We need a new motor for our table gramophone, the wind-up kind with no mains or battery: a hand-cranked spring motor that hangs under the wooden motor board and turns the turntable. We'll build about 20,000 a year and want the motor to cost us about €60 to make. One winding has to play a four-minute side at 78 rpm. Needle and soundbox drag up to 50 N mm at the spindle. The speed shouldn't sag by more than 3% over a side, and the owner must be able to trim it at least from 75 to 85 rpm.

The crank exists: 95 mm arm, 3/8-20 thread. Winding should never take more than 30 N on the handle, but somebody will give it a 100 N pull at the end of the wind, and nothing may break. The board is 10 mm thick and takes three M6 screws. Below it you have 300 mm across, 260 mm front to back and 165 mm of depth. I'd like 4.5 kg at most, as people carry these about. The turntable is fixed too. Its hub has a taper bore, 8.96 mm narrowing to 7.6 mm over 12.7 mm, with the big end 16 mm above the board's underside, and it is driven by a 2.5 mm cross pin 3 mm below that end. Turntable and record weigh about 1 kg. Records have a 7.25 mm hole. The speed screw comes down through the board; tell the cabinet maker where to put it, and where to bore the crank hole.

It lives in sitting rooms and gets oil and grease perhaps once a year. Springs do break, so a repairman must be able to let the motor down safely and change a spring with ordinary tools.

---

Positions are from the spindle axis and the plate's board side, with heights counted away from the board.

## What a four-minute side asks of a spring

A side is 4 × 78 = 312 spindle turns against 50 N mm. The hard moment is the end of the side, when the spring is weakest. Winding may take 30 N × 95 mm = 2.85 N m at the crank. The abusive pull is 9.5 N m.

A drum that turns 312 times would need an absurd spring, so it must be geared up. With a step-up of 22.7 the drum turns 13.8 times a side, and the needle alone needs 50 × 22.7 = 1,135 N mm there.

A strip of 38.1 × 0.7 mm, wound to 1,400 MPa, gives 1,400 × 38.1 × 0.7² / 6 = 4.36 N m. At 5.9 m long its rate is 206,000 × 38.1 × 0.7³ / 12 / 5,900 = 38 N mm per radian, or 239 N mm per turn.

## The choices that shape the motor

| Choice | Option | At the brief's limits | Result |
|---|---|---|---|
| Springs | one such strip | 4,350 − 13.8 × 239 ≈ 1,050 N mm at the end | stalls under the needle |
| | one, twice as wide | 8.7 N m wound; 46 N on the crank through 2:1 gears | too heavy to wind |
| | two in series | half the rate, about 2,700 N mm left; I reckon with 2,650 | chosen |
| Step-up to spindle | one-start worm, 23-tooth wheel, same 8 mm pitch diameter | lead angle 10.7°; friction of 0.17, with the grease gone, lets about 7% through | all but locks |
| | three-start worm, 68-tooth wheel | lead angle 34°; about 66% gets through | chosen |
| Speed control | air fan | surplus torque falls from 142 to 67 N mm; fan torque goes with speed squared, so speed drops 31% | ten times the allowed sag |
| | flying weights and a friction disc | the brake takes only the surplus | chosen |
| Crank | straight on the spring arbor | 4,350 / 95 = 46 N | over 30 N |
| | 33 to 66 teeth | 23 N before friction | chosen |
| Frame | one casting | the 163 mm spindle can't enter the 104 mm between its bearings, and its worm passes neither bore | can't be assembled |
| | plate and bracket | bracket goes on over the spindle | chosen |

## Two drums on one axle

The crank gear turns a sleeve, which winds the rear spring. That spring's cup turns a hub, and the hub winds the front spring, whose cup carries the main wheel. Each spring fills about half its 108 mm drum, which gives the most turns for the room. The arbors are 25 mm, 36 strip thicknesses, so that the first coil isn't bent too sharply.

Each strip ends in a keyhole eye over a capped stud, so a broken spring unhooks. Each lid comes off with two screws.

## Holding the wind, and letting it go

The pinion carries a 15-tooth ratchet beside its gear teeth. At full wind the pawl holds 2,175 N mm / 11.8 mm = 184 N, and the line of that force passes 2.4 mm from its pivot on the side that draws the nose in. A tab on the pawl's tail lets a repairman lift it while he holds the crank. From a full wind that is 27 × 2 = 54 crank turns against up to 23 N, and if his hand slips, the crank whirls round at it. So the motor must first run down under its governor. For a jammed one, a round plastic knob with a 3/8-20 steel insert, not in the model yet, is to come in the box and take the crank's place on the thread, with the motor off its board and clamped by its plate, so that the hand has room. The knob has no arm to strike him, and at 70 mm across it asks 2,175 / 35 = 62 N at its rim; whether a hand can brake that has to be tried before release.

## A worm that runs backwards

The wheel drives the worm. At the end of a side 2,650 / 22.7 = 117 N mm reaches the spindle without loss. Friction of 0.10 in the greased mesh leaves 117 × tan 28° / tan 34° = 92 N mm. Bearings, governor and coil friction take more.

The worm's thrust, 4,350 / 61.5 = 71 N at full wind, points the same way as the turntable's 10 N. One 5.5 mm ball under a screwed plug takes both, and the plug sets the end play.

## Keeping 78 rpm

A 27-tooth gear on the spindle drives a two-start worm, so the governor turns at 78 × 13.5 = 1,053 rpm. Three 22 g weights, about 17 mm off the axis, each pull with 4.5 N. They bow three spring leaves, which draw a 42 mm disc along the shaft until it rubs on an oiled leather pad. I expect about 0.8 mm of disc movement at 78 rpm.

A rocking rod moves the pad. Its tip reaches the speed screw 124 mm to the right and 111 mm in front of the spindle, seen from below. The crank hole goes in the cabinet's front, 65.5 mm to the left of the spindle in the same view and 35.5 mm below the board. Turning the governor's eccentric bushes sets the depth of its mesh.

## Pieces, materials and how 20,000 a year are made

| Pieces | Material | Process and what it asks |
|---|---|---|
| Plate, bracket | grey iron, painted | sand cast; draft, fillets, stock on machined faces |
| Cups, lids | DC01 sheet, nickelled | drawn; holes pierced afterwards |
| Main wheel | brass C260 | blanked and hobbed; stub teeth from a stock hob |
| Winding gear | C45, hardened | blanked and hobbed |
| Pinion with ratchet | sintered steel, hardened | pressed in three levels, no undercut |
| Spindle, governor shaft | C45, hardened | turned, worms cut, ground; run-outs beside the worms |
| Axle, winding shaft | C45 | turned and ground |
| Sleeve, hub, shaft collar, pad holder | 11SMnPb30 | turned |
| Spindle gear, governor collar, disc, bushes, weight inserts | brass C360 | turned; gear hobbed |
| Anchors, hook screws, pawl stud, plug | C10C | cold headed; plug hardened |
| Pawl | DC01, case hardened | stamped |
| Leaves | spring steel | stamped and bent |
| Weights | zinc | die cast round the inserts |
| Speed rod | S355, zinc plated | tip coined, rod bent |
| Fork, yoke | S355, zinc plated | stamped |
| Mainsprings, pawl and lever springs | spring steel | coiled |
| Pad | leather | die cut |
| Knob for letting down, loose in the box, still to be drawn | plastic, 11SMnPb30 insert | moulded round the knurled, tapped insert |

The cost aim decides two things here. Ratchet and pinion are pressed as one piece, and spindle and winding shaft run straight in the iron without bushes. The other screws and rivets, and the pins, dowels, washers, axle clip and ball, are bought to standard sizes.

## Order of assembly

1. Rivet wheel and anchor to the front cup, put in the hub, wind in the front spring, fit its lid.
2. Add rear cup, sleeve, rear spring and lid, then thrust washer and winding gear.
3. Put the spindle with its gear into the plate; fit lever spring, fork and rod.
4. Lay the governor between its posts, push in and lock the bushes, fit the yoke with its pad.
5. Screw on the bracket with its pawl, drop in the ball, fit the plug.
6. Bring in the drums from the side, push the axle through, fit screw, washer and clip.
7. Fit pinion, winding shaft, cross pin and collar. Grease, wind, set the speed.

## Check against the brief

| Target | Verdict |
|---|---|
| Four-minute side | To be tested. 13.8 drum turns needed; I estimate about 27 from a full wind, of which some 17 can carry the needle |
| 50 N mm of drag | To be tested. I estimate 60 to 80 N mm at the end of a side, less 10 to 20% for coil friction. That leaves 48 to 72, and the low end falls short: if the test confirms it, the spindle's plain bearings must give way to ball bearings |
| Sag of 3% | To be tested. Estimate 2.5%, as drag falls with the groove's radius; about 6% if it stayed at 50 N mm, and then the governor would need heavier weights on stiffer leaves |
| 75 to 85 rpm | To be tested. Estimated range is standstill to about 105 |
| 30 N on the crank | To be tested. 23 N before friction, about 27 N with it |
| 100 N pull | To be tested. The crank thread sees 95 MPa in torsion. The sleeve's hook could see 19,000 / 12.8 ≈ 1,480 N if the packed coils shared none of it |
| 300 × 260 × 165 mm | Met: 257 × 231 × 147 mm |
| 4.5 kg | Missed: 6.2 kg |
| Crank, turntable, record | Met: 3/8-20 thread, 8.96 to 7.6 mm taper, 2.5 mm pin, 7.15 mm record pin |
| Three M6 screws | Met: they come down through the board into M6 holes in the plate, and a 10 mm deep pocket in the bracket's foot clears the end of the one beneath it, if that is no longer than 30 mm |
| Letting down, changing a spring | Letting down: not yet safe from a full wind with the crank, and the knob for a jammed motor is still to be drawn and tried. Changing: met, the drums come out sideways once winding shaft, pinion and axle are off, which takes a screwdriver, 8 mm spanner, 1.5 mm hex key, pliers, pin punch and hammer |
| €60 | Not costed; quotes for 20,000 a year have to come in before release. One-piece pinion, plain iron bearings and stock hobs serve it |

The mass is my trade. The springs alone weigh 2 × 5,900 × 38.1 × 0.7 mm³ × 7.85 g/cm³ = 2.5 kg, and shorter ones would lose torque too fast. Aluminium castings would be lighter but would need bushes. For 4.5 kg, everything except the springs would have to shrink from 3.7 to 2.0 kg, and I know no cheap way to that. So before release I ask the buyer: may the motor weigh 6.2 kg, or is a lighter one worth dearer castings and drums? The other weak spot is grease: a dry motor has no torque to spare at the end of a side. Its worm passes only 117 × 0.66 = 77 N mm, which after the other losses may not carry the needle. So a motor must first play a year's records on one greasing, and if the mesh dries out, the worm needs an oiled felt.

design.py (build123d, millimetres) builds the pieces and their assembly, and ends with product, the parts list, where each made piece names the folder of its shop programs. Its other words: bodies: what moves as one, the first standing still; joins: how the copies of a body hold; joints: a tree, each at 0 in the pose drawn; holds_by: the pair that keeps a setting, or hand, or load; stops: copies that meet at the end of a range; couples: gears, screws, belts and cables; followers: pushed along until they touch; springs: their two ends; order: each copy with the way it comes from, and how far; show: about six seconds of the product at work; stands: false if it is held, hung or bolted down; mounted: what a wall, door or bench holds; set: formed after fitting; flexes: a piece that bends as the hinge; part_of: the larger machine; yearly: how many are made in a year; spec: the ratings, loads, sizes and flows of such a product. Part 1 of 2:

FILE: design.py
"""Spring motor of a disc gramophone, upside down. Heights are measured from the plate's board side, x and y from the spindle."""
from functools import cache
from math import acos, atan, atan2, cos, degrees, hypot, pi, radians, sin, tan

from build123d import *


# Plate
LEFT, RIGHT, FRONT, BACK = -93, 95, -81, 71
FLOOR, RIM, RIM_W, SEAT, DRAFT = 4, 8, 4.5, 10, 2
MOUNTS = [(69, -70), (0, 62), (-69, -70)]  # M6, for the motor board
MOUNT_PAD, WELL_D, WELL_Z, NECK = 1, 20, 8.5, 6
FOOT_SCREWS = [(-81, -33), (-62, -51)]
DOWELS, DOWEL_SUNK = [(-52, -32), (-54, -72)], 7  # shut in between blind holes
POSTS, POST_T, LUGS, LUG_T = (-28.5, 91.5), 6, (-43, 31), 6
NOTCH, WINDOW, RIBS = (51.5, 35), (44.5, 19.5), ((-42, 92), (-136, 58), (138, 57))
SPOT_D, SPOT_H, SINK_D, DOWEL_D, DOWEL_FIT, DOWEL_DEPTH, LUG_BORE = 12.7, 0.3, 13.6, 4, 0.01, 8, 5.2

# Bracket: a casting of its own, screwed to the plate from the board side
WALL_FRONT, WALL_BACK, WALL_LEFT, FOOT_TOP = -27, -21, -89.5, 25
ARM_LOW, ARM_TOP, ARM_D = 113, 134, 20
EAR_FRONT, EAR_BACK, EAR_D = -98, -81, 17
AXLE_FACE, PAWL_FACE, SHAFT_FACE, BOSS_D, LOCK_Y = -9.4, -14, -20, 22, -14.5
WHEEL_ROOM, MOUNT_ROOM = 3, (7, 10)  # cast clearance round the main wheel, and a pocket over the mounting screw under the foot
PLUG_RELIEF, STUD_RELIEF, RELIEF_PLAY = 1.5, 1, 0.1  # counterbores for the plain necks of plug and pawl stud, so that their shoulders seat
WEB = [  # the web's middle line x, z, its slope, its thickness, its front and back y, and the size of its blend into the wall
    (-41, 5, 98, 7, -81, -20, 4), (-42.7, 18, 98, 7, -88, -20, 4), (-44.3, 30, 98, 7, -93, -20, 4), (-45.2, 36, 98, 7, -76, -20, 4),
    (-46.3, 44, 98, 7, -66, -20, 4), (-48.3, 57, 98, 7, -63.5, -20, 4), (-50.5, 71, 98, 7, -60, -20, 4), (-52.3, 85, 92, 7, -56.5, -20, 4),
    (-50.7, 99.5, 74, 7, -54.5, -20, 4), (-44.5, 113, 53, 7, -53.5, -20, 4), (-34, 123, 30, 7.5, -49, -20, 3), (-21, 127, 6, 11, -40.5, -18.5, 1.2),
    (-9, 125, 0, 15.5, -26, -6, 0.6), (5, 123.3, 0, 18, -8.3, 7, 0.6)]

# Gears. The worm wheels' teeth are topped to stubs, and their helix angles are the lead angles of their involute worms; the numbers of teeth and starts suit the stock hobs
WHEEL = dict(module=1.5, teeth=68, helix=-34, pressure_angle=14.5, shift=0.25, backlash=0.15, topped=1.2)
GEAR = dict(module=1.25, teeth=27, helix=23, pressure_angle=14.5, shift=0.4, backlash=0.1, topped=1.1)
WINDER = dict(module=1, teeth=66, helix=0, pressure_angle=20, shift=0, backlash=0.1, topped=0)
PINION = WINDER | dict(teeth=33)
WHEEL_T, GEAR_T, WINDER_T, WINDER_Y = 3.42, 2.5, 4.76, -9.1
# Worms: the wheel that drives it, starts, outside and root diameter, play in the groove, from and to along the shaft
MAIN_WORM = dict(wheel=WHEEL, starts=3, d=10.46, root=6.2, play=0.3, start=62, end=99)
GOV_WORM = dict(wheel=GEAR, starts=2, d=7.8, root=4.7, play=0.2, start=-7, end=10.5)


def centres(w):
    """From a worm's axis to its wheel's."""
    g, angle = w["wheel"], radians(abs(w["wheel"]["helix"]))
    return round(g["module"] / 2 * (g["teeth"] / cos(angle) + w["starts"] / sin(angle)), 2)


# Barrel, along y: two drums in series. The sleeve winds the rear spring, whose cup turns the hub; the hub winds the front spring, whose cup carries the main wheel
PLAY, SNUG, TIGHT = 0.04, 0.02, 0.04  # off the shaft in a running and a locating fit, onto it in a press fit
STRIP_W, STRIP_T, STRIP_STRESS, SIDE_PLAY, HALF_COILS = 38.1, 0.7, 1400, 1.5, 55  # each spring is 5.9 m long
TORQUE_WOUND, TORQUE_PLAYED = 4350, 2650  # N mm wound tight, and after the 14 turns of a record
CUP_T, CUP_R, CORNER, LID_FIT, LAP, DRUM_GAP = 1.21, 55.2, 1.5, 0.05, 3, 0.8
CHAMBER = STRIP_W + SIDE_PLAY
FLOORS = [WHEEL_T / 2 + CUP_T + k * (CHAMBER + 2 * CUP_T + DRUM_GAP) for k in (0, 1)]  # the insides of the cups' bottoms
SCREW_AT, SCREW_ANGLES, SCREW_D, SCREW_HOLE = CHAMBER - CORNER - LAP, (20, 200), 2.5, 2.7  # two screws hold each lid
SPOKE_A, SPOKE_W, WINDOW_R, RIVET_R, RIVET_D = -9, 11.5, (30, 52), 45, 3
RIVET_SINK = 4.7  # the wheel's rivets lie flush beside the spring
ARBOR_D, JOURNAL_D, FLATS, DOG_GAP, DOG_L = 25, 16, 12.5, 7.94, 2.1  # sleeve and hub
HUB_Y = (FLOORS[0] + 0.05, FLOORS[1] - CUP_T, FLOORS[1] - CUP_T + DOG_L)  # the drums are drawn where the worm's thrust holds them
SLEEVE_Y = (WINDER_Y, HUB_Y[2] + 0.05, FLOORS[1] + CHAMBER + CUP_T + 0.3)
WASHER_H = 2.5
CLIP_Y, CLIP_D = SLEEVE_Y[2] + 0.05 + WASHER_H, 8  # groove for a DIN 6799 clip
AXLE_X, AXLE_Z, AXLE_D, AXLE_FRONT, AXLE_END = -centres(MAIN_WORM), 84, 9.5, -25, CLIP_Y + 4
LOCK_D, LOCK_L, LOCK_TIP, DIMPLE_R = 5, 12, 0.5, 3.1  # the axle screw's point goes into a dimple
SPRING_Y, SPRING_A = [y + CHAMBER - 0.25 - STRIP_W / 2 for y in FLOORS], (180, 0)
ANCHOR_D, ANCHOR_TAIL, HOOK_THREAD, HOOK_L = 3.5, (6.5, 1.2), (4, 0.7), 3.8
STUD_NECK, STUD_CAP = (5, 0.95), (7.5, 1.3)  # of anchors and hooks, across and high
HOOK_A, EYE_A, END_A = 40, 113, 124  # on the first and the last half coil
COIL_R, END_STEPS = (ARBOR_D / 2 + STRIP_T / 2 + 0.03, CUP_R - CUP_T - STRIP_T / 2 - 0.03), (3, 1.6)  # the end steps make room for the caps and the drill
COIL_STEP = (COIL_R[1] - COIL_R[0] - 2 * sum(END_STEPS)) / (HALF_COILS - 5)
STEPS = [0, *[END_STEPS[0]] * 2, *[COIL_STEP] * (HALF_COILS - 5), *[END_STEPS[1]] * 2]
COILS = [(COIL_R[0] + sum(STEPS[:k + 1]), k % 2 * step, 180 if k < HALF_COILS - 1 else END_A) for k, step in enumerate(STEPS)]  # radius, centre, angle
# Each end of a spring hooks over a stud's cap with a keyhole eye, and its first coil grips the arbor
EYE_SLANT = 40  # the inner eye is pierced aslant, past the other coils
EYES = [*((COIL_R[0], HOOK_A + degrees(shift / COIL_R[0]), d, EYE_SLANT) for d, shift in ((5.2, 0), (7.8, 3.8))),
        *((COIL_R[1], EYE_A - degrees(shift / COIL_R[1]), d, 180) for d, shift in ((5.2, 0), (7.8, 3)))]

# Winding shaft, along y
SHAFT_Z = AXLE_Z - (WINDER["teeth"] + PINION["teeth"]) / 2
SHAFT_D, SHAFT_END, THREAD_Y, PILOT_Y, PILOT_D = 9.5, -4.5, (-127, -115), -138, 7
CRANK_PITCH = 1.27  # 3/8-20 UN, for the crank
COLLAR_D, COLLAR_L, PIN_D = 15.5, 7, 2.5
PINION_Y, PINION_PIN_Y, PINION_HUB = (SHAFT_FACE + 0.2, -14, -10, SHAFT_END), -16.9, 16  # hub, ratchet, teeth
RATCHET_N, RATCHET_R, RATCHET_A = 15, (10.5, 13), 54
PAWL_X, PAWL_Z, PAWL_T, STUD_D, TANG_X, TANG_Z, POCKET_Z, POCKET_D = AXLE_X - 5.5, 56, 1.9, 5, 9, 5, 76.5, 4.6
PAWL_Y, STUD_THREAD = PAWL_FACE + 0.2, (4, 0.7)
TAIL_X, PAWL_TAIL, PAWL_TAB, TANG_W, BEND_R, PAWL_LIFT = (20, 26), 11, 3, 2.4, 1.6, 21

# Spindle, along z
TIP, RECORD_D, RECORD_Z, TAPER_D, TAPER_Z, DRIVE_PIN_Z = -45, 7.15, -30, 7.6, -17, -14  # takes a 7.25 record hole and the turntable
SPINDLE_D, TOP_D, RELIEF, BALL_D = 9, 6, 5, 5.5
PLUG_D, PLUG_H, PLUG_THREAD, PLUG_L, PLUG_TAP, PLUG_DRILL = 15.5, 6, (8, 1), 10.2, 11.7, 13.3
SPINDLE_TOP = ARM_TOP - PLUG_L - 0.2 - BALL_D
HUB_D, HUB_H, GEAR_BORE, GEAR_SCREW_A = 22, 7, 10.5, 100

# Governor: s runs along its axis from the worm, t across it toward the front right
GOV_A, GOV_Z = 46, 35
GOV_D, GOV_BODY_D, PIVOT_D, GOV_RELIEF = 5, 6.3, 2, 3.5
GOV_S = (-24.5, -17.5, 83, 87.7)  # pivot, body, body, pivot
BUSH_D, BUSH_L, BUSH_BORE, END_PLAY = 5, 17.5, 4.2, 0.4
ECCENTRIC = 0.3  # of the bushes' bores: turning them sets the depth of the mesh
GOV_HUB_D, FLAT_R, COLLAR_S, DISC_S, DISC_D = 12.7, 5.5, (16.5, 25), (55.5, 76.5, 79.5, 82), 42
LEAF_W, LEAF_T, LEAF_S, LEAF_HOLE, LEAF_END, LEAF_KNEES, LEAF_BOW, LEAF_BEND = 5.5, 0.23, 45.5, 25, 28.5, (4.5, 21.5), 5, 8
LEAF_ANGLES = (0, 120, 240)
WEIGHT_D, WEIGHT_H, INSERT_D, INSERT_L = 20.5, 12.5, 7.94, 7.5
WASHER_T = 0.5  # wave washers lock the leaves' screws; the weights' screws bear on plain ones and go in with thread lock

# Speed lever, along t
ROD_D, ROD_S, ROD_Z, ROD_START, ROD_KNEE, ROD_A, ROD_R, ROD_ARM, ROD_FLAT = 5, 65, 16, -50, 72.5, 39, 10, 98.5, 11
STOP_PINS, STOP_PIN_D = (LUGS[1] + 4.3, LUGS[0] - 4.3), 1  # they locate the rod
TILT, TIP_R, TIP_BLEND, DISH_R, DISH_H = 2, 4.8, 2, 4.76, 1
FORK_T, FORK_OFF, FORK_HALF, FORK_EAR, ARM_T, LOBE_R, ARCH_R, YOKE_R = 1.9, 4, 13, 5, 14.5, 3.2, 11.5, 15
FORK_UP, PAD_UP, HEEL = GOV_Z - ROD_Z, 16.5, 10
HOLDER_D, HOLDER_L, STEM_D, PAD_D, PAD_SEAT, PAD_L, PAD_SUNK = 7.94, 11.1, 3, 6.5, 6, 5, 3
# The disc comes 0.4 at 60 rpm, 0.8 at 78 and 1.4 at 100. The governor's collar is set along its shaft so that the released pad stops it at about 105
PAD_ROOM = DISC_S[1] - ROD_S - (FORK_T - FORK_OFF + HOLDER_L - PAD_SUNK + PAD_L)
DISC_TRAVEL = round(PAD_ROOM + (FORK_UP + PAD_UP - PAD_D / 2) * sin(radians(TILT)), 2)
LEVER_SWING = round(TILT + degrees(PAD_ROOM / (FORK_UP + PAD_UP + PAD_D / 2)), 2)
WIRE_D, WIRE_R, WIRE_PITCH, WIRE_T, WIRE_LEGS, WIRE_SLOPE = 1, 3.5, 1.8, 14, (14, 21), 11.3
WIRE_ANGLE, WIRE_PRELOAD = 7 * 360 + 90 - TILT - WIRE_SLOPE, 100  # it is wound up by so much when fitted

UP = (Align.CENTER, Align.CENTER, Align.MIN)
DOWN = (Align.CENTER, Align.CENTER, Align.MAX)


def polar(r, a):
    return r * cos(radians(a)), r * sin(radians(a))


GOV = Plane((*polar(centres(GOV_WORM), GOV_A - 90), GOV_Z), x_dir=(0, 0, 1), z_dir=(*polar(1, GOV_A), 0))  # up, t, s
ROD = Plane(GOV.from_local_coords((ROD_Z - GOV_Z, 0, ROD_S)), x_dir=GOV.z_dir, z_dir=GOV.y_dir)  # s, up, t
BARREL = Plane((AXLE_X, 0, AXLE_Z), x_dir=(1, 0, 0), z_dir=(0, 1, 0))
SHAFT = BARREL.shift_origin((AXLE_X, 0, SHAFT_Z))


def plan(s, t):
    """x and y of a place beside the governor."""
    p = GOV.from_local_coords((0, t, s))
    return p.X, p.Y


def rounded(corners):
    """A face from corners (x, y) or (x, y, radius)."""
    face = Face(Wire.make_polygon([c[:2] for c in corners]))
    for x, y, r in (c for c in corners if len(c) == 3):
        face = face.fillet_2d(r, [face.vertices().sort_by_distance((x, y, 0))[0]])
    return face if face.normal_at().Z > 0 else -face


def turned(profile, mode=Mode.ADD):
    """Revolves corners (radius, z) or (radius, z, rounding) about z."""
    revolve(Plane.XZ * rounded(profile), Axis.Z, mode=mode)


def drill(at, along, d, depth, point=True):
    """Cuts a drilled hole, or one at each of a list of places."""
    hole = Solid.revolve(Plane.XZ * rounded([(0, 0), (d / 2, 0), (d / 2, depth), (0, depth + 0.3 * d * point)]), 360, Axis.Z)
    add([Plane(p, z_dir=along) * hole for p in (at if isinstance(at, list) else [at])], mode=Mode.SUBTRACT)


def transverse(g):
    """Pitch, pitch radius and pressure angle in the plane of a gear."""
    m = g["module"] / cos(radians(g["helix"]))
    return pi * m, m * g["teeth"] / 2, atan(tan(radians(g["pressure_angle"])) * m / g["module"])


def outside(g):
    """A gear's outside diameter."""
    return round(2 * (transverse(g)[1] + (1 + g["shift"]) * g["module"] - g["topped"]), 2)


def tooth(g):
    """A tooth's thickness on the pitch circle."""
    pitch, _, alpha = transverse(g)
    return pitch / 2 + 2 * g["shift"] * g["module"] * tan(alpha) - g["backlash"]


def involute(base, r):
    """The angle by which an involute of the base circle has turned at r."""
    angle = acos(min(base / r, 1))
    return tan(angle) - angle


def toothed(g):
    """A gear's outline, with a gap on +x."""
    _, r, alpha = transverse(g)
    base, root, tip, step = r * cos(alpha), r - (1.25 - g["shift"]) * g["module"], outside(g) / 2, 360 / g["teeth"]
    half = lambda q: degrees(tooth(g) / 2 / r + involute(base, r) - involute(base, q))
    flank, edges = (root, r, tip), []
    for a in ((k + 0.5) * step for k in range(g["teeth"])):
        rise, fall = ([polar(q, a + side * half(q)) for q in flank] for side in (-1, 1))
        arcs = rise, (rise[2], polar(tip, a), fall[2]), fall[::-1], (fall[0], polar(root, a + step / 2), polar(root, a + step - half(root)))
        edges += [Edge.make_three_point_arc(*arc) for arc in arcs]
    return Face(Wire(edges))


def helical(g, width):
    """A helical gear about z = 0."""
    twist = degrees(width / 2 * tan(radians(g["helix"])) / transverse(g)[1])
    low, high = (Pos(0, 0, k * width / 2) * Rot(0, 0, k * twist) * toothed(g) for k in (-1, 1))
    return Solid(Shell([-low, high, *map(Face.make_surface_from_curves, low.edges(), high.edges())])).fix()


def groove(w):
    """A worm's pitch, lead and base radius, and half its groove's width at a radius."""
    g = w["wheel"]
    pitch, r, _ = transverse(g)
    lead, middle = pitch * w["starts"], centres(w) - r
    base = middle * cos(atan(tan(radians(g["pressure_angle"])) / sin(radians(g["helix"]))))
    return pitch, lead, base, lambda q: (tooth(g) + w["play"]) / 2 + lead / 2 / pi * (involute(base, q) - involute(base, middle))


def worm(w, mesh):
    """A worm with a ridge on +x at z = mesh."""
    pitch, lead, _, half = groove(w)
    r0, r1, z = w["root"] / 2, w["d"] / 2 + 0.2, mesh + pitch / 2
    radii, wide = [r0 + (r1 - r0) * k / 7 for k in range(8)], half(r1)
    flanks = [Edge.make_spline([(q, 0, side * half(q)) for q in radii]) for side in (-1, 1)]
    section = Face(Wire([*flanks, *(Edge.make_line(flanks[0] @ end, flanks[1] @ end) for end in (0, 1))]))
    turn = Solid.sweep(section, Edge.make_helix(lead, lead, r0, lefthand=w["wheel"]["helix"] < 0), is_frenet=True)
    body = Pos(0, 0, w["start"]) * Rot(0, 0, 50) * Solid.make_cylinder(w["d"] / 2, w["end"] - w["start"])
    for at in (z + k * pitch for k in range(-12, 12)):
        if w["start"] - lead - wide < at < w["end"] + wide:
            body -= Pos(0, 0, at) * turn
    return body


def standing(plane, base, height, top, thick):
    """A drafted post or lug with a round top; the plane's y is up, from the floor."""
    x, y = polar(top, degrees(acos(top / hypot(base, height)) - atan2(height, base)))
    grow = (height + top) * tan(radians(1.2))
    with BuildPart() as post:
        with BuildSketch():
            with BuildLine():
                Polyline((-x, height + y), (-base, 0), (base, 0), (x, height + y))
                ThreePointArc((x, height + y), (0, height + top), (-x, height + y))
            make_face()
        extrude(amount=thick, both=True)
        with BuildSketch(Plane.YZ):
            add(rounded([(0, -thick / 2 - grow), (height + top + 1, -thick / 2), (height + top + 1, thick / 2), (0, thick / 2 + grow)]))
        extrude(amount=base + 1, both=True, mode=Mode.INTERSECT)
        fillet([e for e in post.edges() if e.center().Y > 1 and abs(e.center().Z) > 1], 1.2)
    return plane * post.part


def notch(inset):
    """Corners of the notch in the right edge, where the speed rod leaves the plate."""
    (x, y), right = plan(NOTCH[0] - inset, NOTCH[1] - inset), RIGHT - inset
    return [(right, y - (right - x) / tan(radians(GOV_A)), 8 - inset), (x, y, 3 + inset), (right, y + (right - x) * tan(radians(GOV_A)), 8 - inset)]


SEAT_FACE = rounded([(-89, -20, 3), (-85, -46), (-72, -78, 3), (-39.5, -78, 3), (-41, -20, 3)])


@cache
def plate_casting():
    outline = rounded([(LEFT, FRONT, 7), (RIGHT, FRONT, 7), *notch(0), (RIGHT, BACK, 8), (LEFT, BACK, 7)])
    left, right, front, back, lug = LEFT + RIM_W, RIGHT - RIM_W, FRONT + RIM_W, BACK - RIM_W, 7
    (x0, y0), (x1, y1) = MOUNTS[:2]
    trays = [rounded([(-35, front, 2.5), (x0 - lug, front, 2.5), (x0 - lug, y0 + lug, 6), (right, y0 + lug, 3), *notch(RIM_W), (right, back, 4),
                      (x1 + lug, back, 2.5), (x1 + lug, y1 - lug, 6.5), (x1 - lug, y1 - lug, 6.5), (x1 - lug, back, 2.5), (-39, back, 3)]),
             rounded([(left, -17, 3), (-45, -17, 3), (-45, back, 3), (left, back, 3)])]
    with BuildPart() as ribs:
        for a, length in RIBS:
            with BuildSketch(Plane((*polar(WELL_D / 2, a), FLOOR - 1), x_dir=(*polar(1, a + 90), 0), z_dir=(*polar(1, a), 0))):
                add(rounded([(-4.5, 0), (4.5, 0), (4.5, 0.9), (2.4, 1.1, 1.5), (1.8, 4, 1.8), (-1.8, 4, 1.8), (-2.4, 1.1, 1.5), (-4.5, 0.9)]))
            extrude(amount=length - WELL_D / 2)
        turned([(0, -NECK), (9, -NECK, 1), (9.5, 0, 2), (12.5, 0.5), (12.5, 1), (15, 1), (15, FLOOR - 0.1), (12.3, FLOOR + 0.1, 2), (12, SEAT), (0, SEAT)])
    with BuildPart() as uprights:
        for s, side in zip(POSTS, (-1, 1)):
            foot = (*plan(s, 0), FLOOR - 1)
            add(standing(Plane(foot, x_dir=-GOV.y_dir, z_dir=GOV.z_dir), 18, GOV_Z + 1 - foot[2], 5, POST_T))
            for z, reach, thick in ((foot[2], 17, 5), (GOV_Z - 6, 2.5, 3.8)):  # gusset
                with BuildSketch(Plane((*foot[:2], z), x_dir=GOV.z_dir * side, z_dir=GOV.x_dir)):
                    add(rounded([(0, -thick / 2), (reach, -thick / 2, 1.5), (reach, thick / 2, 1.5), (0, thick / 2)]))
            loft()
        for t in LUGS:
            add(standing(Plane((*plan(ROD_S, t), FLOOR - 1), x_dir=GOV.z_dir, z_dir=GOV.y_dir), 9.5, ROD_Z - FLOOR + 1, 7.5, LUG_T))
        with BuildSketch(Plane((ROD * Rot(0, 0, TILT) * Pos(-FORK_OFF, -HEEL)).position, x_dir=GOV.z_dir, z_dir=GOV.y_dir)):  # stop for the fork's heel
            add(rounded([(-0.1, -3), (7, -3), (5, 2, 1), (0.07, 2, 1)]))
        extrude(amount=3, both=True)
    with BuildPart() as plate:
        extrude(outline, RIM, taper=DRAFT)
        for tray in trays:
            extrude(Pos(0, 0, RIM) * tray, FLOOR - RIM, taper=5, mode=Mode.SUBTRACT)
        fillet(plate.edges().filter_by_position(Axis.Z, FLOOR, RIM).filter_by(Plane.XY), 1.4)
        extrude(Pos(0, 0, RIM - 1) * SEAT_FACE, SEAT - RIM + 1, taper=DRAFT)
        with Locations(*MOUNTS):
            Cone(7, 7.2, MOUNT_PAD, align=DOWN)
        with BuildSketch(Plane((*plan(*WINDOW), -0.1), x_dir=GOV.z_dir, z_dir=GOV.x_dir)):
            RectangleRounded(18, 13, 2.5)
        extrude(amount=RIM, taper=-DRAFT, mode=Mode.SUBTRACT)
        add(uprights.part)
        feet = plate.edges(Select.NEW).filter_by_position(Axis.Z, FLOOR - 0.01, FLOOR + 0.01)
        fillet([e for e in feet if e.center().Y < -15], 2.5)
        add(ribs.part)
    return plate.part

def make_plate():
    with BuildPart() as plate:
        add(plate_casting())
        with Locations((0, 0, SEAT)):
            CounterBoreHole(SPINDLE_D / 2, WELL_D / 2, SEAT - WELL_Z)
        drill([(x, y, -MOUNT_PAD) for x, y in MOUNTS], (0, 0, 1), 6, SEAT + MOUNT_PAD)
        drill((*MOUNTS[0], RIM), (0, 0, -1), SPOT_D, SPOT_H, False)
        with Locations(*[Plane(p, z_dir=(0, 0, -1)) for p in FOOT_SCREWS]):  # ISO 10642 M6
            CounterSinkHole(3.3, SINK_D / 2, SEAT + 1, 90)
        drill([(x, y, SEAT) for x, y in DOWELS], (0, 0, -1), DOWEL_D - DOWEL_FIT, DOWEL_SUNK + 0.5)
        drill([GOV.from_local_coords((-ECCENTRIC, 0, s - POST_T)) for s in POSTS], GOV.z_dir, BUSH_D, 2 * POST_T, False)
        drill([GOV.offset(s).origin for s in POSTS], (0, 0, 1), 2.5, 8)
        drill([ROD.offset(t - POST_T).origin for t in LUGS], ROD.z_dir, LUG_BORE, 2 * POST_T, False)
    return plate.part

def blended(rows, count):
    """Sections along a cubic B-spline over the rows."""
    beyond = lambda a, b: [2 * u - v for u, v in zip(a, b)]
    rows = [beyond(*rows[:2]), *rows, beyond(*rows[:-3:-1])]
    for x in (i * (len(rows) - 3) / count for i in range(count + 1)):
        k = min(int(x), len(rows) - 4)
        t = x - k
        weights = (1 - t) ** 3, 3 * t**3 - 6 * t**2 + 4, -3 * t**3 + 3 * t**2 + 3 * t + 1, t**3
        yield [sum(w * v for w, v in zip(weights, column)) / 6 for column in zip(*rows[k:k + 4])]


@cache
def bracket_casting():
    def section(x, z, slope, thick, front, back, blend):
        inner, thin, knee = -thick / 2, thick / 2 - (back - front) * tan(radians(1.1)), back - 6
        edge = min(thin - 0.2, 2.5)
        return Plane((x, 0, z), x_dir=(0, 1, 0), z_dir=(cos(radians(slope)), 0, sin(radians(slope)))) * rounded(
            [(back, inner, 1.5), (back, blend - inner, 1.5), (knee, blend - inner - 0.1, 1), (knee - 4, -inner - 0.2, 5), (front, thin, edge), (front, -thin, edge)])

    def boss(x, z, d, start, end, back=0.5):
        length = abs(end - start)
        profile = rounded([(0, 0), (d / 2, 0, back), (d / 2 - length * tan(radians(1.5)), length), (0, length)])
        return Plane((x, start, z), z_dir=(0, end - start, 0)) * Solid.revolve(Plane.XZ * profile, 360, Axis.Z)

    with BuildPart() as wall:
        with BuildSketch(Plane.XZ.offset(-WALL_BACK)):
            add(rounded([(WALL_LEFT, SEAT - 3), (-41, SEAT - 3), *[row[:2] for row in WEB[7:11]], (-21, 127), (-21, 131.6), (WALL_LEFT, 129, 45)]))
        extrude(amount=WALL_BACK - WALL_FRONT)
        fillet([e for e in wall.edges().filter_by(Axis.Y, reverse=True) if e.center().X < -70 and e.center().Z > SEAT or e.center().Z > 129.6], 2)
    with BuildPart() as foot:
        for y, left, top in ((-24, WALL_LEFT + 0.5, FOOT_TOP + 1), (-46, -84, FOOT_TOP + 0.4), (-68, -76, FOOT_TOP - 0.2), (-82.5, -69.5, FOOT_TOP - 0.6)):
            with BuildSketch(Plane.XZ.offset(-y)):
                add(rounded([(left, SEAT - 3), (-41.5, SEAT - 3), (-43.5, top), (left, top, 2)]))
        loft()
    with BuildPart() as ear:
        for x, front, low, high in ((-43.5, -88.5, 15, 33), (AXLE_X, -93, 22.5, 38)):
            with BuildSketch(Plane.YZ.offset(x)):
                add(rounded([(front, low + 0.5, 2), (-81.8, low, 1), (-82.5, high, 2), (front + 2, high - 0.5, 2)]))
        loft()
        add(boss(AXLE_X, SHAFT_Z, EAR_D + 1, EAR_BACK, EAR_FRONT, 4))
    with BuildPart() as bracket:
        loft([section(*row) for row in blended(WEB, 39)])
        turned([(0, ARM_LOW), (ARM_D / 2, ARM_LOW, 1.5), (ARM_D / 2, ARM_TOP, 1), (0, ARM_TOP)])
        fillet(bracket.edges(Select.NEW), 2)
        drill(BARREL.offset(-WHEEL_T / 2 - WHEEL_ROOM).origin, BARREL.z_dir, outside(WHEEL) + 2 * WHEEL_ROOM, ARM_D, False)
        add([wall.part, foot.part, ear.part, boss(AXLE_X, SHAFT_Z, EAR_D, WALL_BACK - 1, SHAFT_FACE),
             boss(AXLE_X, AXLE_Z, BOSS_D, WALL_BACK - 1, AXLE_FACE), boss(PAWL_X, PAWL_Z, 11, WALL_BACK - 1, PAWL_FACE)])
    return bracket.part


def make_bracket():
    with BuildPart() as bracket:
        add(bracket_casting())
        split(bisect_by=Plane.XY.offset(SEAT))
        with Locations((0, 0, ARM_TOP)):
            CounterBoreHole(TOP_D / 2, (PLUG_THREAD[0] - PLUG_THREAD[1]) / 2, PLUG_DRILL, ARM_TOP - ARM_LOW + 1)
            CounterBoreHole(PLUG_THREAD[0] / 2, (PLUG_THREAD[0] + RELIEF_PLAY) / 2, PLUG_RELIEF, PLUG_TAP)
        drill([(AXLE_X, AXLE_FACE, z) for z in (AXLE_Z, SHAFT_Z)], (0, -1, 0), SHAFT_D, AXLE_FACE - EAR_FRONT)
        drill((PAWL_X, PAWL_FACE, PAWL_Z), (0, -1, 0), STUD_THREAD[0], PAWL_FACE - WALL_FRONT + 1)
        drill((PAWL_X, PAWL_FACE, PAWL_Z), (0, -1, 0), STUD_THREAD[0] + RELIEF_PLAY, STUD_RELIEF, False)
        drill((AXLE_X, LOCK_Y, AXLE_Z), (1, 0, 0), LOCK_D, BOSS_D / 2, False)
        drill((PAWL_X + TANG_X, PAWL_Y + PAWL_T / 2, POCKET_Z), (0, 0, -1), POCKET_D, 6, False)  # pawl spring's pocket
        drill([(x, y, SEAT) for x, y in FOOT_SCREWS], (0, 0, 1), 6, FOOT_TOP - SEAT + 2, False)
        drill([(x, y, SEAT) for x, y in DOWELS], (0, 0, 1), DOWEL_D + 2 * DOWEL_FIT, DOWEL_DEPTH)
        drill((*MOUNTS[2], SEAT), (0, 0, 1), *MOUNT_ROOM)
    return bracket.part


def running(d):
    """The radius of a shaft that runs in a hole of d."""
    return (d - PLAY) / 2


def stepped(*steps, bore=0):
    """A turned outline from steps (radius, from z, to z) or (radius, from z, to z, chamfer at the start, chamfer at the end)."""
    corners = []
    for r, a, b, first, last in ((*s, 0, 0)[:5] for s in steps):
        corners += [(r - first, a), (r, a + first)][not first:] + [(r, b - last), (r - last, b)][not last:]
    return [(bore / 2, steps[0][1]), *corners, (bore / 2, steps[-1][2])]


CLIP_W = 1.1
AXLE = stepped(((AXLE_D - SNUG) / 2, AXLE_FRONT, AXLE_FACE, 0.5, 0), (running(AXLE_D), AXLE_FACE, CLIP_Y), (CLIP_D / 2, CLIP_Y, CLIP_Y + CLIP_W),
               (running(AXLE_D), CLIP_Y + CLIP_W, AXLE_END, 0, 0.5))


def make_axle():
    with BuildPart() as axle:
        turned(AXLE)
        drill((DIMPLE_R + 0.3 * LOCK_D + 1, 0, LOCK_Y), (-1, 0, 0), LOCK_D, 1)
    return axle.part


SLEEVE = stepped((running(JOURNAL_D), *SLEEVE_Y[:2], 0.3, 0), (running(ARBOR_D), *SLEEVE_Y[1:], 0, 0.3), bore=AXLE_D)
FLATS_END, HOOK_RELIEF, HOOK_TAP, HOOK_DRILL = WINDER_Y + WINDER_T + 0.1, 1, 4.9, 6
HOOKS = [((*polar(running(ARBOR_D), a + HOOK_A), y), (*polar(-1, a + HOOK_A), 0)) for y, a in zip(SPRING_Y, SPRING_A)]


def make_sleeve():
    with BuildPart() as sleeve:
        turned(SLEEVE)
        with Locations((0, 0, FLATS_END)), GridLocations(1, FLATS + 4, 1, 2):
            Box(JOURNAL_D, 4, 6, align=DOWN, mode=Mode.SUBTRACT)
        drill(*HOOKS[1], HOOK_THREAD[0], HOOK_TAP, False)
        drill(*HOOKS[1], HOOK_THREAD[0] - HOOK_THREAD[1], HOOK_DRILL)
    return sleeve.part


DRUM_HUB = stepped((running(ARBOR_D), HUB_Y[0], HUB_Y[2], 0, 0.3), bore=JOURNAL_D)


def make_hub():  # its four dogs enter the rear cup's bottom
    with BuildPart() as hub:
        turned(DRUM_HUB)
        with Locations((0, 0, HUB_Y[1])), PolarLocations(0, 2, 0, 180):
            Box(2 * ARBOR_D, DOG_GAP, 2 * DOG_L, align=UP, mode=Mode.SUBTRACT)
        drill(*HOOKS[0], HOOK_THREAD[0], HOOK_DRILL, False)
    return hub.part


def winder_hole():
    with BuildSketch() as hole:
        Circle(JOURNAL_D / 2 + 0.08)
        Rectangle(2 * JOURNAL_D, FLATS + 0.2, mode=Mode.INTERSECT)
    return hole.face()


def make_winding_gear():
    with BuildPart() as gear:
        with BuildSketch():
            add(toothed(WINDER), rotation=90)
            add(winder_hole(), mode=Mode.SUBTRACT)
        extrude(amount=WINDER_T)
    return gear.part


def wheel_windows():
    with BuildSketch() as windows:
        Circle(WINDOW_R[1])
        Circle(WINDOW_R[0], mode=Mode.SUBTRACT)
        for a in (SPOKE_A, SPOKE_A + 90):
            Rectangle(outside(WHEEL), SPOKE_W, rotation=a, mode=Mode.SUBTRACT)
        fillet(windows.vertices(), 1)
    return windows.sketch


WHEEL_RIVETS = [polar(RIVET_R, SPOKE_A + 90 * k) for k in range(4)]


def make_main_wheel():
    with BuildPart() as wheel:
        add(helical(WHEEL, WHEEL_T))
        extrude(wheel_windows(), WHEEL_T, both=True, mode=Mode.SUBTRACT)
        Hole(JOURNAL_D / 2)
        with Locations(*WHEEL_RIVETS):
            Hole(RIVET_D / 2 + 0.05)
    return wheel.part


def drawn(wall, t):
    """Corners of the solid inside a drawn shell (t = 0) or outside it (t = its thickness); wall: the inside's radius, bottom and rim."""
    r, bottom, rim = wall
    return [(0, bottom - t), (r + t, bottom - t, CORNER + t), (r + t, rim), (0, rim)]


FRONT_CUP, REAR_CUP = ((CUP_R - CUP_T, y, y + CHAMBER - CORNER + 0.35) for y in FLOORS)  # the rim seats in the lid's corner
LID = (CUP_R + LID_FIT, CUP_T, CUP_T + CORNER + 2 * LAP)
ANCHOR_HOLES = [(a + EYE_A, y, ANCHOR_D + 0.1) for y, a in zip(SPRING_Y, SPRING_A)]  # angle, y, diameter
CUP_THREADS = [[(a, y + SCREW_AT, SCREW_D) for a in SCREW_ANGLES] for y in FLOORS]
LID_HOLES = [(-a, CUP_T + CHAMBER - SCREW_AT, SCREW_HOLE) for a in SCREW_ANGLES]
CUP_BORE = JOURNAL_D + 0.5


def shell(wall, bore, holes):
    with BuildPart() as cup:
        turned(drawn(wall, CUP_T))
        turned(drawn(wall, 0), Mode.SUBTRACT)
        Hole(bore / 2)
        for a, y, d in holes:
            drill((*polar(wall[0] - 1, a), y), (*polar(1, a), 0), d, 3 * CUP_T)
    return cup.part


def make_front_cup():
    with BuildPart() as cup:
        add(shell(FRONT_CUP, CUP_BORE, [ANCHOR_HOLES[0], *CUP_THREADS[0]]))
        with Locations(*[(x, y, FLOORS[0]) for x, y in WHEEL_RIVETS]):
            CounterSinkHole(RIVET_D / 2 + 0.05, RIVET_SINK / 2, 2 * CUP_T, 90)
    return cup.part


def dog_hole():
    with BuildSketch() as hole:
        Circle(ARBOR_D / 2 + 0.05)
        for a in (0, 90):
            Rectangle(2 * ARBOR_D, DOG_GAP - 0.2, rotation=a, mode=Mode.SUBTRACT)
        Circle(CUP_BORE / 2)
    return hole.face()


def make_rear_cup():
    with BuildPart() as cup:
        add(shell(REAR_CUP, CUP_BORE, [ANCHOR_HOLES[1], *CUP_THREADS[1]]))
        extrude(Pos(0, 0, FLOORS[1]) * dog_hole(), 2 * CUP_T, both=True, mode=Mode.SUBTRACT)
    return cup.part


def make_lid():
    return shell(LID, ARBOR_D, LID_HOLES)


NECK_TOP = -CUP_T - 0.05
NECK_LOW = NECK_TOP - STUD_NECK[1]
ANCHOR = stepped((STUD_CAP[0] / 2, NECK_LOW - STUD_CAP[1], NECK_LOW, 0.4, 0), (STUD_NECK[0] / 2, NECK_LOW, NECK_TOP), (ANCHOR_D / 2, NECK_TOP, 0))[:-1]


def make_anchor_rivet():
    """The cup's outside is at z = 0."""
    with BuildPart() as anchor:
        turned([*ANCHOR, (ANCHOR_TAIL[0] / 2, 0), (ANCHOR_TAIL[0] / 2, ANCHOR_TAIL[1], 0.8), (0, ANCHOR_TAIL[1])])
    return anchor.part


def eyes():
    """The start, way, diameter and depth of each hole of the eyes."""
    for r, a, d, slant in EYES:
        out, down = polar(1, slant)
        way, reach = Vector(*polar(out, a), -down), (d / 2 * down + STRIP_T / 2) / abs(out) + 0.05
        yield Vector(*polar(r, a), 0) - way * (reach + 1), way, d, 2 * reach + 1


def make_mainspring():  # part wound
    def side(off):
        arcs = [CenterArc((x, 0), r + off, k % 2 * 180, angle) for k, (r, x, angle) in enumerate(COILS)]
        return arcs[0] @ 0, arcs[-1] @ 1

    with BuildPart() as spring:
        with BuildSketch():
            with BuildLine():
                for ends in zip(side(-STRIP_T / 2), side(STRIP_T / 2)):
                    Line(*ends)
            make_face()
        extrude(amount=STRIP_W / 2, both=True)
        for hole in eyes():
            drill(*hole)
    return spring.part


WINDING_SHAFT = [(0, PILOT_Y), (PILOT_D / 2, PILOT_Y, 2.5), (PILOT_D / 2, THREAD_Y[0] - 1.2), (running(SHAFT_D), THREAD_Y[0]),
                 (running(SHAFT_D), SHAFT_END - 0.5), (running(SHAFT_D) - 0.5, SHAFT_END), (0, SHAFT_END)]


def make_winding_shaft():
    with BuildPart() as shaft:
        turned(WINDING_SHAFT)
        drill((-SHAFT_D, 0, PINION_PIN_Y), (1, 0, 0), PIN_D, 2 * SHAFT_D)
    return shaft.part


SHAFT_COLLAR = stepped((COLLAR_D / 2, 0, COLLAR_L, 0.5, 0.3), bore=SHAFT_D)


def make_shaft_collar():
    with BuildPart() as collar:
        turned(SHAFT_COLLAR)
        drill((0, 0, COLLAR_L / 2), (0, 1, 0), 3, COLLAR_D)  # set screw
    return collar.part


def pinion_levels():
    """Outlines of hub, ratchet and teeth."""
    ratchet = [(*polar(r, 360 * k / RATCHET_N - RATCHET_A), corner) for k in range(RATCHET_N) for r, corner in zip(RATCHET_R, (0.55, 0.2))]
    return Face(Wire.make_circle(PINION_HUB / 2)), rounded(ratchet), Rot(0, 0, 90) * toothed(PINION)


def make_pinion():
    with BuildPart() as pinion:
        for level, start, end in zip(pinion_levels(), PINION_Y, PINION_Y[1:]):
            extrude(Pos(0, 0, start) * level, end - start, dir=(0, 0, 1))
        Hole(SHAFT_D / 2, 50)
        drill((-PINION_HUB, 0, PINION_PIN_Y), (1, 0, 0), PIN_D, 2 * PINION_HUB)
    return pinion.part


def pawl_flat(tail):
    """The pawl about its stud, with its tail so long."""
    nose = [Vector(AXLE_X - PAWL_X, SHAFT_Z - PAWL_Z) + Vector(polar(r, RATCHET_A + 0.3)) for r in (RATCHET_R[0] + 0.05, RATCHET_R[1] + 1.5)]
    return rounded([(-5.5, -5, 4.9), (2, -5, 3), (8.6, -7.7, 1), (nose[0].X, nose[0].Y, 0.6), (nose[1].X, nose[1].Y, 1), (10, 0, 1.5), (TAIL_X[1], 0, 3),
                    (TAIL_X[1], tail), (TAIL_X[0], tail), (TAIL_X[0], TANG_Z, 1), (TANG_X + TANG_W / 2, TANG_Z), (TANG_X + TANG_W / 2, TANG_Z + 3, 1), (TANG_X - TANG_W / 2, TANG_Z + 3, 1), (TANG_X - TANG_W / 2, TANG_Z), (-5.5, TANG_Z, 4.9)])


def make_pawl():
    with BuildPart() as pawl:
        extrude(pawl_flat(PAWL_TAIL), PAWL_T)
        with BuildSketch(Plane.YZ.offset(TAIL_X[0])):  # the tab by which the spring is let down
            y, top = PAWL_TAIL + BEND_R, PAWL_T + BEND_R + PAWL_TAB
            add(rounded([(PAWL_TAIL - 1, 0), (y + PAWL_T, 0, BEND_R + PAWL_T), (y + PAWL_T, top), (y, top), (y, PAWL_T, BEND_R), (PAWL_TAIL - 1, PAWL_T)]))
        extrude(amount=TAIL_X[1] - TAIL_X[0])
        Hole(STUD_D / 2 + 0.1)
    return pawl.part


def threaded(d, pitch, tip, shoulder):
    """Corners of a rolled thread, from the axis at its tip to the neck under its shoulder."""
    neck = (d - 0.65 * pitch) / 2
    return [(0, tip), (d / 2 - 0.7 * pitch, tip), (d / 2, tip + 0.7 * pitch), (d / 2, shoulder - 1.4 * pitch), (neck, shoulder - pitch), (neck, shoulder)]


def slotted_head(profile, width, depth):
    with BuildPart() as screw:
        turned(profile)
        with Locations((0, 0, profile[-1][1])):
            Box(2 * profile[-2][0] + 1, width, depth, align=DOWN, mode=Mode.SUBTRACT)
    return screw.part


STUD_HEAD, STUD_SLOT = PAWL_Y + PAWL_T + 0.2, (1, 0.8)
STUD = [*threaded(*STUD_THREAD, WALL_FRONT + 0.5, PAWL_FACE), (STUD_D / 2, PAWL_FACE), (STUD_D / 2, STUD_HEAD), (3.75, STUD_HEAD, 0.2), (3.75, STUD_HEAD + 1.7, 0.4), (0, STUD_HEAD + 1.7)]


def make_pawl_stud():  # a shoulder screw
    return slotted_head(STUD, *STUD_SLOT)


HOOK_TOP, HOOK_SLOT = STUD_NECK[1] + STUD_CAP[1], (1, 0.6)
HOOK = [*threaded(*HOOK_THREAD, -HOOK_L, 0), (STUD_NECK[0] / 2, 0), (STUD_NECK[0] / 2, STUD_NECK[1]), (STUD_CAP[0] / 2, STUD_NECK[1], 0.2), (STUD_CAP[0] / 2, HOOK_TOP, 0.4), (0, HOOK_TOP)]


def make_hook_screw():  # a shoulder screw
    return slotted_head(HOOK, *HOOK_SLOT)


PAWL_SPRING = dict(wire=0.5, outer=4.4, active_coils=12, free_length=19, fitted_length=POCKET_Z - PAWL_Z - TANG_Z)


def make_pawl_spring():
    with BuildPart() as spring:
        Cylinder(PAWL_SPRING["outer"] / 2, PAWL_SPRING["fitted_length"], align=UP)
        Hole(PAWL_SPRING["outer"] / 2 - PAWL_SPRING["wire"])
    return spring.part


SHOULDER_Z, RELIEF_Z = WELL_Z + 0.2, MAIN_WORM["start"] - RELIEF
SPINDLE = [(0, TIP), (RECORD_D / 2, TIP, 2.5), (RECORD_D / 2, RECORD_Z), (TAPER_D / 2, RECORD_Z + 0.3),
           *stepped((running(SPINDLE_D), TAPER_Z, SHOULDER_Z), (MAIN_WORM["d"] / 2, SHOULDER_Z, RELIEF_Z), (running(TOP_D), RELIEF_Z, SPINDLE_TOP, 0, 0.4))[1:]]


def make_spindle():
    with BuildPart() as spindle:
        turned(SPINDLE)
        add(worm(MAIN_WORM, AXLE_Z), rotation=(0, 0, 180))
        drill((-SPINDLE_D, 0, DRIVE_PIN_Z), (1, 0, 0), PIN_D, 2 * SPINDLE_D)
    return spindle.part


PLUG_SLOT = 1.2, 2
PLUG = [*threaded(*PLUG_THREAD, -PLUG_L, 0), (PLUG_D / 2, 0, 0.3), (PLUG_D / 2, PLUG_H, 0.8), (0, PLUG_H)]


def make_plug():
    return slotted_head(PLUG, *PLUG_SLOT)


GEAR_SCREW_Z = (GEAR_T + HUB_H) / 2
HUB = stepped((HUB_D / 2, GEAR_T / 2, GEAR_T / 2 + HUB_H, 0, 0.4))

def make_spindle_gear():
    with BuildPart() as gear:
        add(helical(GEAR, GEAR_T))
        turned(HUB)
        Hole(GEAR_BORE / 2)
        drill((0, 0, GEAR_SCREW_Z), (*polar(1, GEAR_SCREW_A), 0), 4, HUB_D)  # set screw
    return gear.part


GOV_NECK = (running(GOV_WORM["root"]), GOV_WORM["start"] - GOV_RELIEF, GOV_WORM["end"] + GOV_RELIEF)
GOV_SHAFT = stepped((running(PIVOT_D), *GOV_S[:2], 0.7, 0), (GOV_BODY_D / 2, GOV_S[1], GOV_NECK[1]), GOV_NECK, (running(GOV_D), GOV_NECK[2], GOV_S[2]), (running(PIVOT_D), *GOV_S[2:], 0, 0.7))


def make_governor_shaft():
    with BuildPart() as shaft:
        turned(GOV_SHAFT)
        add(worm(GOV_WORM, 0), rotation=(0, 0, -90))
    return shaft.part


BUSH = stepped((running(BUSH_D), 0, BUSH_L, 0, 0.3))


def make_bush():
    with BuildPart() as bush:
        turned(BUSH)
        drill((ECCENTRIC, 0, BUSH_L), (0, 0, -1), PIVOT_D, BUSH_BORE, False)
    return bush.part

def leaf_seats(start, end, screw):
    """Three flats, each with an M2 hole."""
    with Locations((0, 0, start)), PolarLocations(FLAT_R + 1, 3):
        Box(2, GOV_HUB_D, end - start, align=UP, mode=Mode.SUBTRACT)
    for a in LEAF_ANGLES:
        drill((0, 0, screw), (*polar(1, a), 0), 2, FLAT_R, False)


def make_governor_collar():
    with BuildPart() as collar:
        turned(stepped((GOV_HUB_D / 2, *COLLAR_S), bore=GOV_D))
        leaf_seats(*COLLAR_S, LEAF_S - LEAF_HOLE)
        drill((0, 0, sum(COLLAR_S) / 2), (-1, 0, 0), 2.5, GOV_HUB_D)  # set screw
    return collar.part


DISC = stepped((GOV_HUB_D / 2, *DISC_S[:2]), (DISC_D / 2, *DISC_S[1:3]), (4.5, *DISC_S[2:]), bore=GOV_D)
SEATS_END = DISC_S[1] - 1


def make_disc():
    with BuildPart() as disc:
        turned(DISC)
        leaf_seats(DISC_S[0], SEATS_END, LEAF_S + LEAF_HOLE)
    return disc.part


LEAF_SLOPE = atan2(LEAF_BOW, LEAF_KNEES[1] - LEAF_KNEES[0])


def make_leaf():
    """Along x, with its ends on z = 0."""
    shift = LEAF_T * tan(LEAF_SLOPE / 2)
    under = [(LEAF_KNEES[0], LEAF_BOW, LEAF_BEND), (LEAF_KNEES[1], 0, LEAF_BEND + LEAF_T), (LEAF_END, 0)]
    over = [(LEAF_END, LEAF_T), (LEAF_KNEES[1] + shift, LEAF_T, LEAF_BEND), (LEAF_KNEES[0] + shift, LEAF_BOW + LEAF_T, LEAF_BEND + LEAF_T)]
    with BuildPart() as leaf:
        with BuildSketch(Plane.XZ):
            add(rounded(under + over + [(-x, *rest) for x, *rest in (under + over)[::-1]]))
        extrude(amount=LEAF_W / 2, both=True)
        fillet(leaf.edges().filter_by(Axis.Z), 1)
        Hole(1.35, 10)
        with GridLocations(2 * LEAF_HOLE, 1, 2, 1):
            Hole(1.1)
    return leaf.part


INSERT_GROOVE, INSERT_DRILL = (INSERT_D / 2 - 0.7, 3, 5), 5.6  # the groove keys it in the weight
INSERT = stepped((INSERT_D / 2, 0, INSERT_GROOVE[1]), INSERT_GROOVE, (INSERT_D / 2, INSERT_GROOVE[2], INSERT_L))


def make_insert():
    with BuildPart() as insert:
        turned(INSERT)
        drill((0, 0, 0), (0, 0, 1), 2.5, INSERT_DRILL - 1, False)
        drill((0, 0, 0), (0, 0, 1), 2.05, INSERT_DRILL)
    return insert.part


def weight_dome():
    with BuildPart() as dome:
        turned([(0, 0), (WEIGHT_D / 2, 0), (WEIGHT_D / 2 - 0.4, WEIGHT_H, 9.5), (0, WEIGHT_H)])
    return dome.part


def make_weight():
    with BuildPart() as weight:
        add(weight_dome())
        turned(INSERT, Mode.SUBTRACT)
    return weight.part


FLAT_W, FLAT_T = 1.96 * ROD_D, 0.4 * ROD_D
ROD_TIP = Plane((-ROD_ARM * sin(radians(ROD_A)), 0, ROD_KNEE + ROD_ARM * cos(radians(ROD_A))), x_dir=(-sin(radians(ROD_A)), 0, cos(radians(ROD_A))), z_dir=(0, 1, 0))


def tip_outline():
    with BuildSketch() as tip:
        with Locations((-FLAT_W / 2, 0)):
            Circle(TIP_R)
            Rectangle(20, ROD_D + 0.6, align=(Align.MAX, Align.CENTER))
        fillet([v for v in tip.vertices() if -FLAT_W < v.X < -FLAT_W / 2 - 1], TIP_BLEND)
    return tip.face()


def make_speed_rod():
    taper = [ROD_TIP.location * Pos(-x, 0, z) * Rot(0, 90, 0) for x, z in ((ROD_FLAT + 1.2 * ROD_D, 0), (ROD_FLAT, (ROD_D - FLAT_T) / 2))]
    with BuildPart() as tip:
        loft([taper[0] * Face(Wire.make_circle(ROD_D / 2)), taper[1] * Face(Wire.make_ellipse(FLAT_T / 2, FLAT_W / 2))])
        extrude(taper[1] * Face.make_rect(FLAT_T, FLAT_W), ROD_FLAT)
        extrude(ROD_TIP * tip_outline(), ROD_D, both=True, mode=Mode.INTERSECT)
        with Locations(ROD_TIP.location * Pos(-FLAT_W / 2, 0, ROD_D / 2 - DISH_H + DISH_R)):
            Sphere(DISH_R, mode=Mode.SUBTRACT)
    with BuildPart() as rod:
        with BuildLine():
            FilletPolyline((0, 0, ROD_START), (0, 0, ROD_KNEE), taper[0].position, radius=ROD_R)
        with BuildSketch(Plane.XY.offset(ROD_START)):
            Circle(ROD_D / 2)
        sweep()
        add(tip.part)
        drill((*polar(-ROD_D, TILT), 0), (*polar(1, TILT), 0), PIN_D, 2 * ROD_D)
        drill([(0, -ROD_D, t) for t in STOP_PINS], (0, 1, 0), STOP_PIN_D, 2 * ROD_D)
    return rod.part


FORK_EDGE = FORK_HALF - FORK_T - BEND_R


def fork_web():
    """The fork between its bends; the rod is at y = 0."""
    out = ARM_T + LOBE_R
    half = [(4, -HEEL, 1), (4, -7, 1), (FORK_EDGE - 1, -7, 1), (FORK_EDGE - 1, -FORK_EAR), (FORK_EDGE, -FORK_EAR), (FORK_EDGE, FORK_EAR), (FORK_EDGE - 1, FORK_EAR), (FORK_EDGE - 1, 7), (out, 7, 6),
            (out, FORK_UP + LOBE_R, LOBE_R - 0.1), (ARM_T - LOBE_R, FORK_UP + LOBE_R, LOBE_R - 0.1), (ARM_T - LOBE_R, FORK_UP - ARCH_R + 1, 10)]
    return rounded(half + [(-x, *rest) for x, *rest in half[::-1]])


YOKE_SCREWS, YOKE_SCREW_D, YOKE_HOLE = (-ARM_T, ARM_T), 2, 2.2  # the yoke comes off to free the governor
EAR_TOP, EAR_ROUND = FORK_T + FORK_OFF + FORK_EAR, 4


def make_fork():
    with BuildPart() as fork:
        with BuildSketch(Plane.XZ):
            inner = FORK_HALF - FORK_T
            add(rounded([(FORK_EDGE - 1, 0), (FORK_HALF, 0, BEND_R + FORK_T), (FORK_HALF, EAR_TOP), (inner, EAR_TOP), (inner, FORK_T, BEND_R), (FORK_EDGE - 1, FORK_T)]))
        extrude(amount=FORK_EAR, both=True)
        fillet(fork.edges().filter_by(Axis.X).group_by(Axis.Z)[-1], EAR_ROUND)
        mirror(about=Plane.YZ)
        extrude(fork_web(), FORK_T)
        drill((0, 0, 0), (0, 0, 1), PIN_D, FORK_T)
        drill([(x, FORK_UP, 0) for x in YOKE_SCREWS], (0, 0, 1), YOKE_SCREW_D, FORK_T)
        drill((-FORK_HALF, 0, FORK_T + FORK_OFF), (1, 0, 0), ROD_D + 0.1, 2 * FORK_HALF)
    return fork.part


def yoke_outline():
    with BuildSketch() as yoke:
        Circle(YOKE_R)
        Circle(ARCH_R, mode=Mode.SUBTRACT)
        split(bisect_by=Plane.XZ, keep=Keep.BOTTOM)
        with GridLocations(2 * ARM_T, 1, 2, 1):
            Circle(LOBE_R + 0.1)
        with Locations((0, PAD_UP)):
            Circle(4.2)
        fillet([v for v in yoke.vertices() if abs(hypot(v.X, v.Y) - YOKE_R) < 0.01], 1)
    return yoke.face()


def make_yoke():
    with BuildPart() as yoke:
        extrude(yoke_outline(), FORK_T)
        with GridLocations(2 * ARM_T, 1, 2, 1):
            Hole(YOKE_HOLE / 2)
        with Locations((0, PAD_UP)):
            Hole(STEM_D / 2)
    return yoke.part


HOLDER = stepped(((STEM_D + TIGHT) / 2, -FORK_T, 0, 0.2, 0), (HOLDER_D / 2, 0, HOLDER_L))


def make_pad_holder():
    with BuildPart() as holder:
        turned(HOLDER)
        drill((0, 0, HOLDER_L), (0, 0, -1), PAD_SEAT, PAD_SUNK, False)
    return holder.part


def make_pad():
    with BuildPart() as pad:
        Cylinder(PAD_D / 2, PAD_L, align=UP)
    return pad.part


def wire_path():
    """The lever spring's leg on the fork, its coils, and its leg on the plate."""
    coils = Edge.make_helix(WIRE_PITCH, WIRE_PITCH * WIRE_ANGLE / 360, WIRE_R).rotate(Axis.Z, 180)
    return [Edge.make_line(coils @ 0 + (0, WIRE_LEGS[0]), coils @ 0), coils, Edge.make_line(coils @ 1, coils @ 1 + polar(WIRE_LEGS[1], WIRE_ANGLE - 90))]


def make_lever_spring():
    with BuildPart() as spring:
        for path in wire_path():
            with BuildSketch(Plane(path @ 0, z_dir=(path % 0).project_to_plane(Plane.XY))):
                Circle(WIRE_D / 2)
            sweep(path=path, is_frenet=True)
    return spring.part


def cheese_screw(d, length):  # ISO 1207
    head, high = {2: (3.8, 1.4), 2.5: (4.5, 1.8)}[d]
    return slotted_head([(0, -length), (d / 2, -length), (d / 2, 0), (head / 2, 0), (head / 2, high, 0.3), (0, high)], d / 4, high / 2)


def set_screw(d, length):  # ISO 4026
    with BuildPart() as screw:
        turned([(0, -length), (0.38 * d, -length), (d / 2, 0.12 * d - length), (d / 2, 0), (0, 0)])
        with BuildSketch():
            RegularPolygon(d / 4, 6, major_radius=False)
        extrude(amount=-d / 2, mode=Mode.SUBTRACT)
    return screw.part


def foot_screw():  # ISO 10642 M6x20
    with BuildPart() as screw:
        turned([(0, -20), (3, -20), (3, -3.7), (6.7, 0), (0, 0)])
        with BuildSketch():
            RegularPolygon(2, 6, major_radius=False)
        extrude(amount=-2.6, mode=Mode.SUBTRACT)
    return screw.part


def hex_screw(d, length, point):  # ISO 4017; point: the radius of its tip
    flats, high = {2: (4, 1.4), 5: (8, 3.5)}[d]
    with BuildPart() as screw:
        with BuildSketch():
            RegularPolygon(flats / 2, 6, major_radius=False)
        extrude(amount=high)
        turned([(0, -length), (point, -length), (d / 2, 0.6 * (d / 2 - point) - length), (d / 2, 0), (0, 0)])
    return screw.part
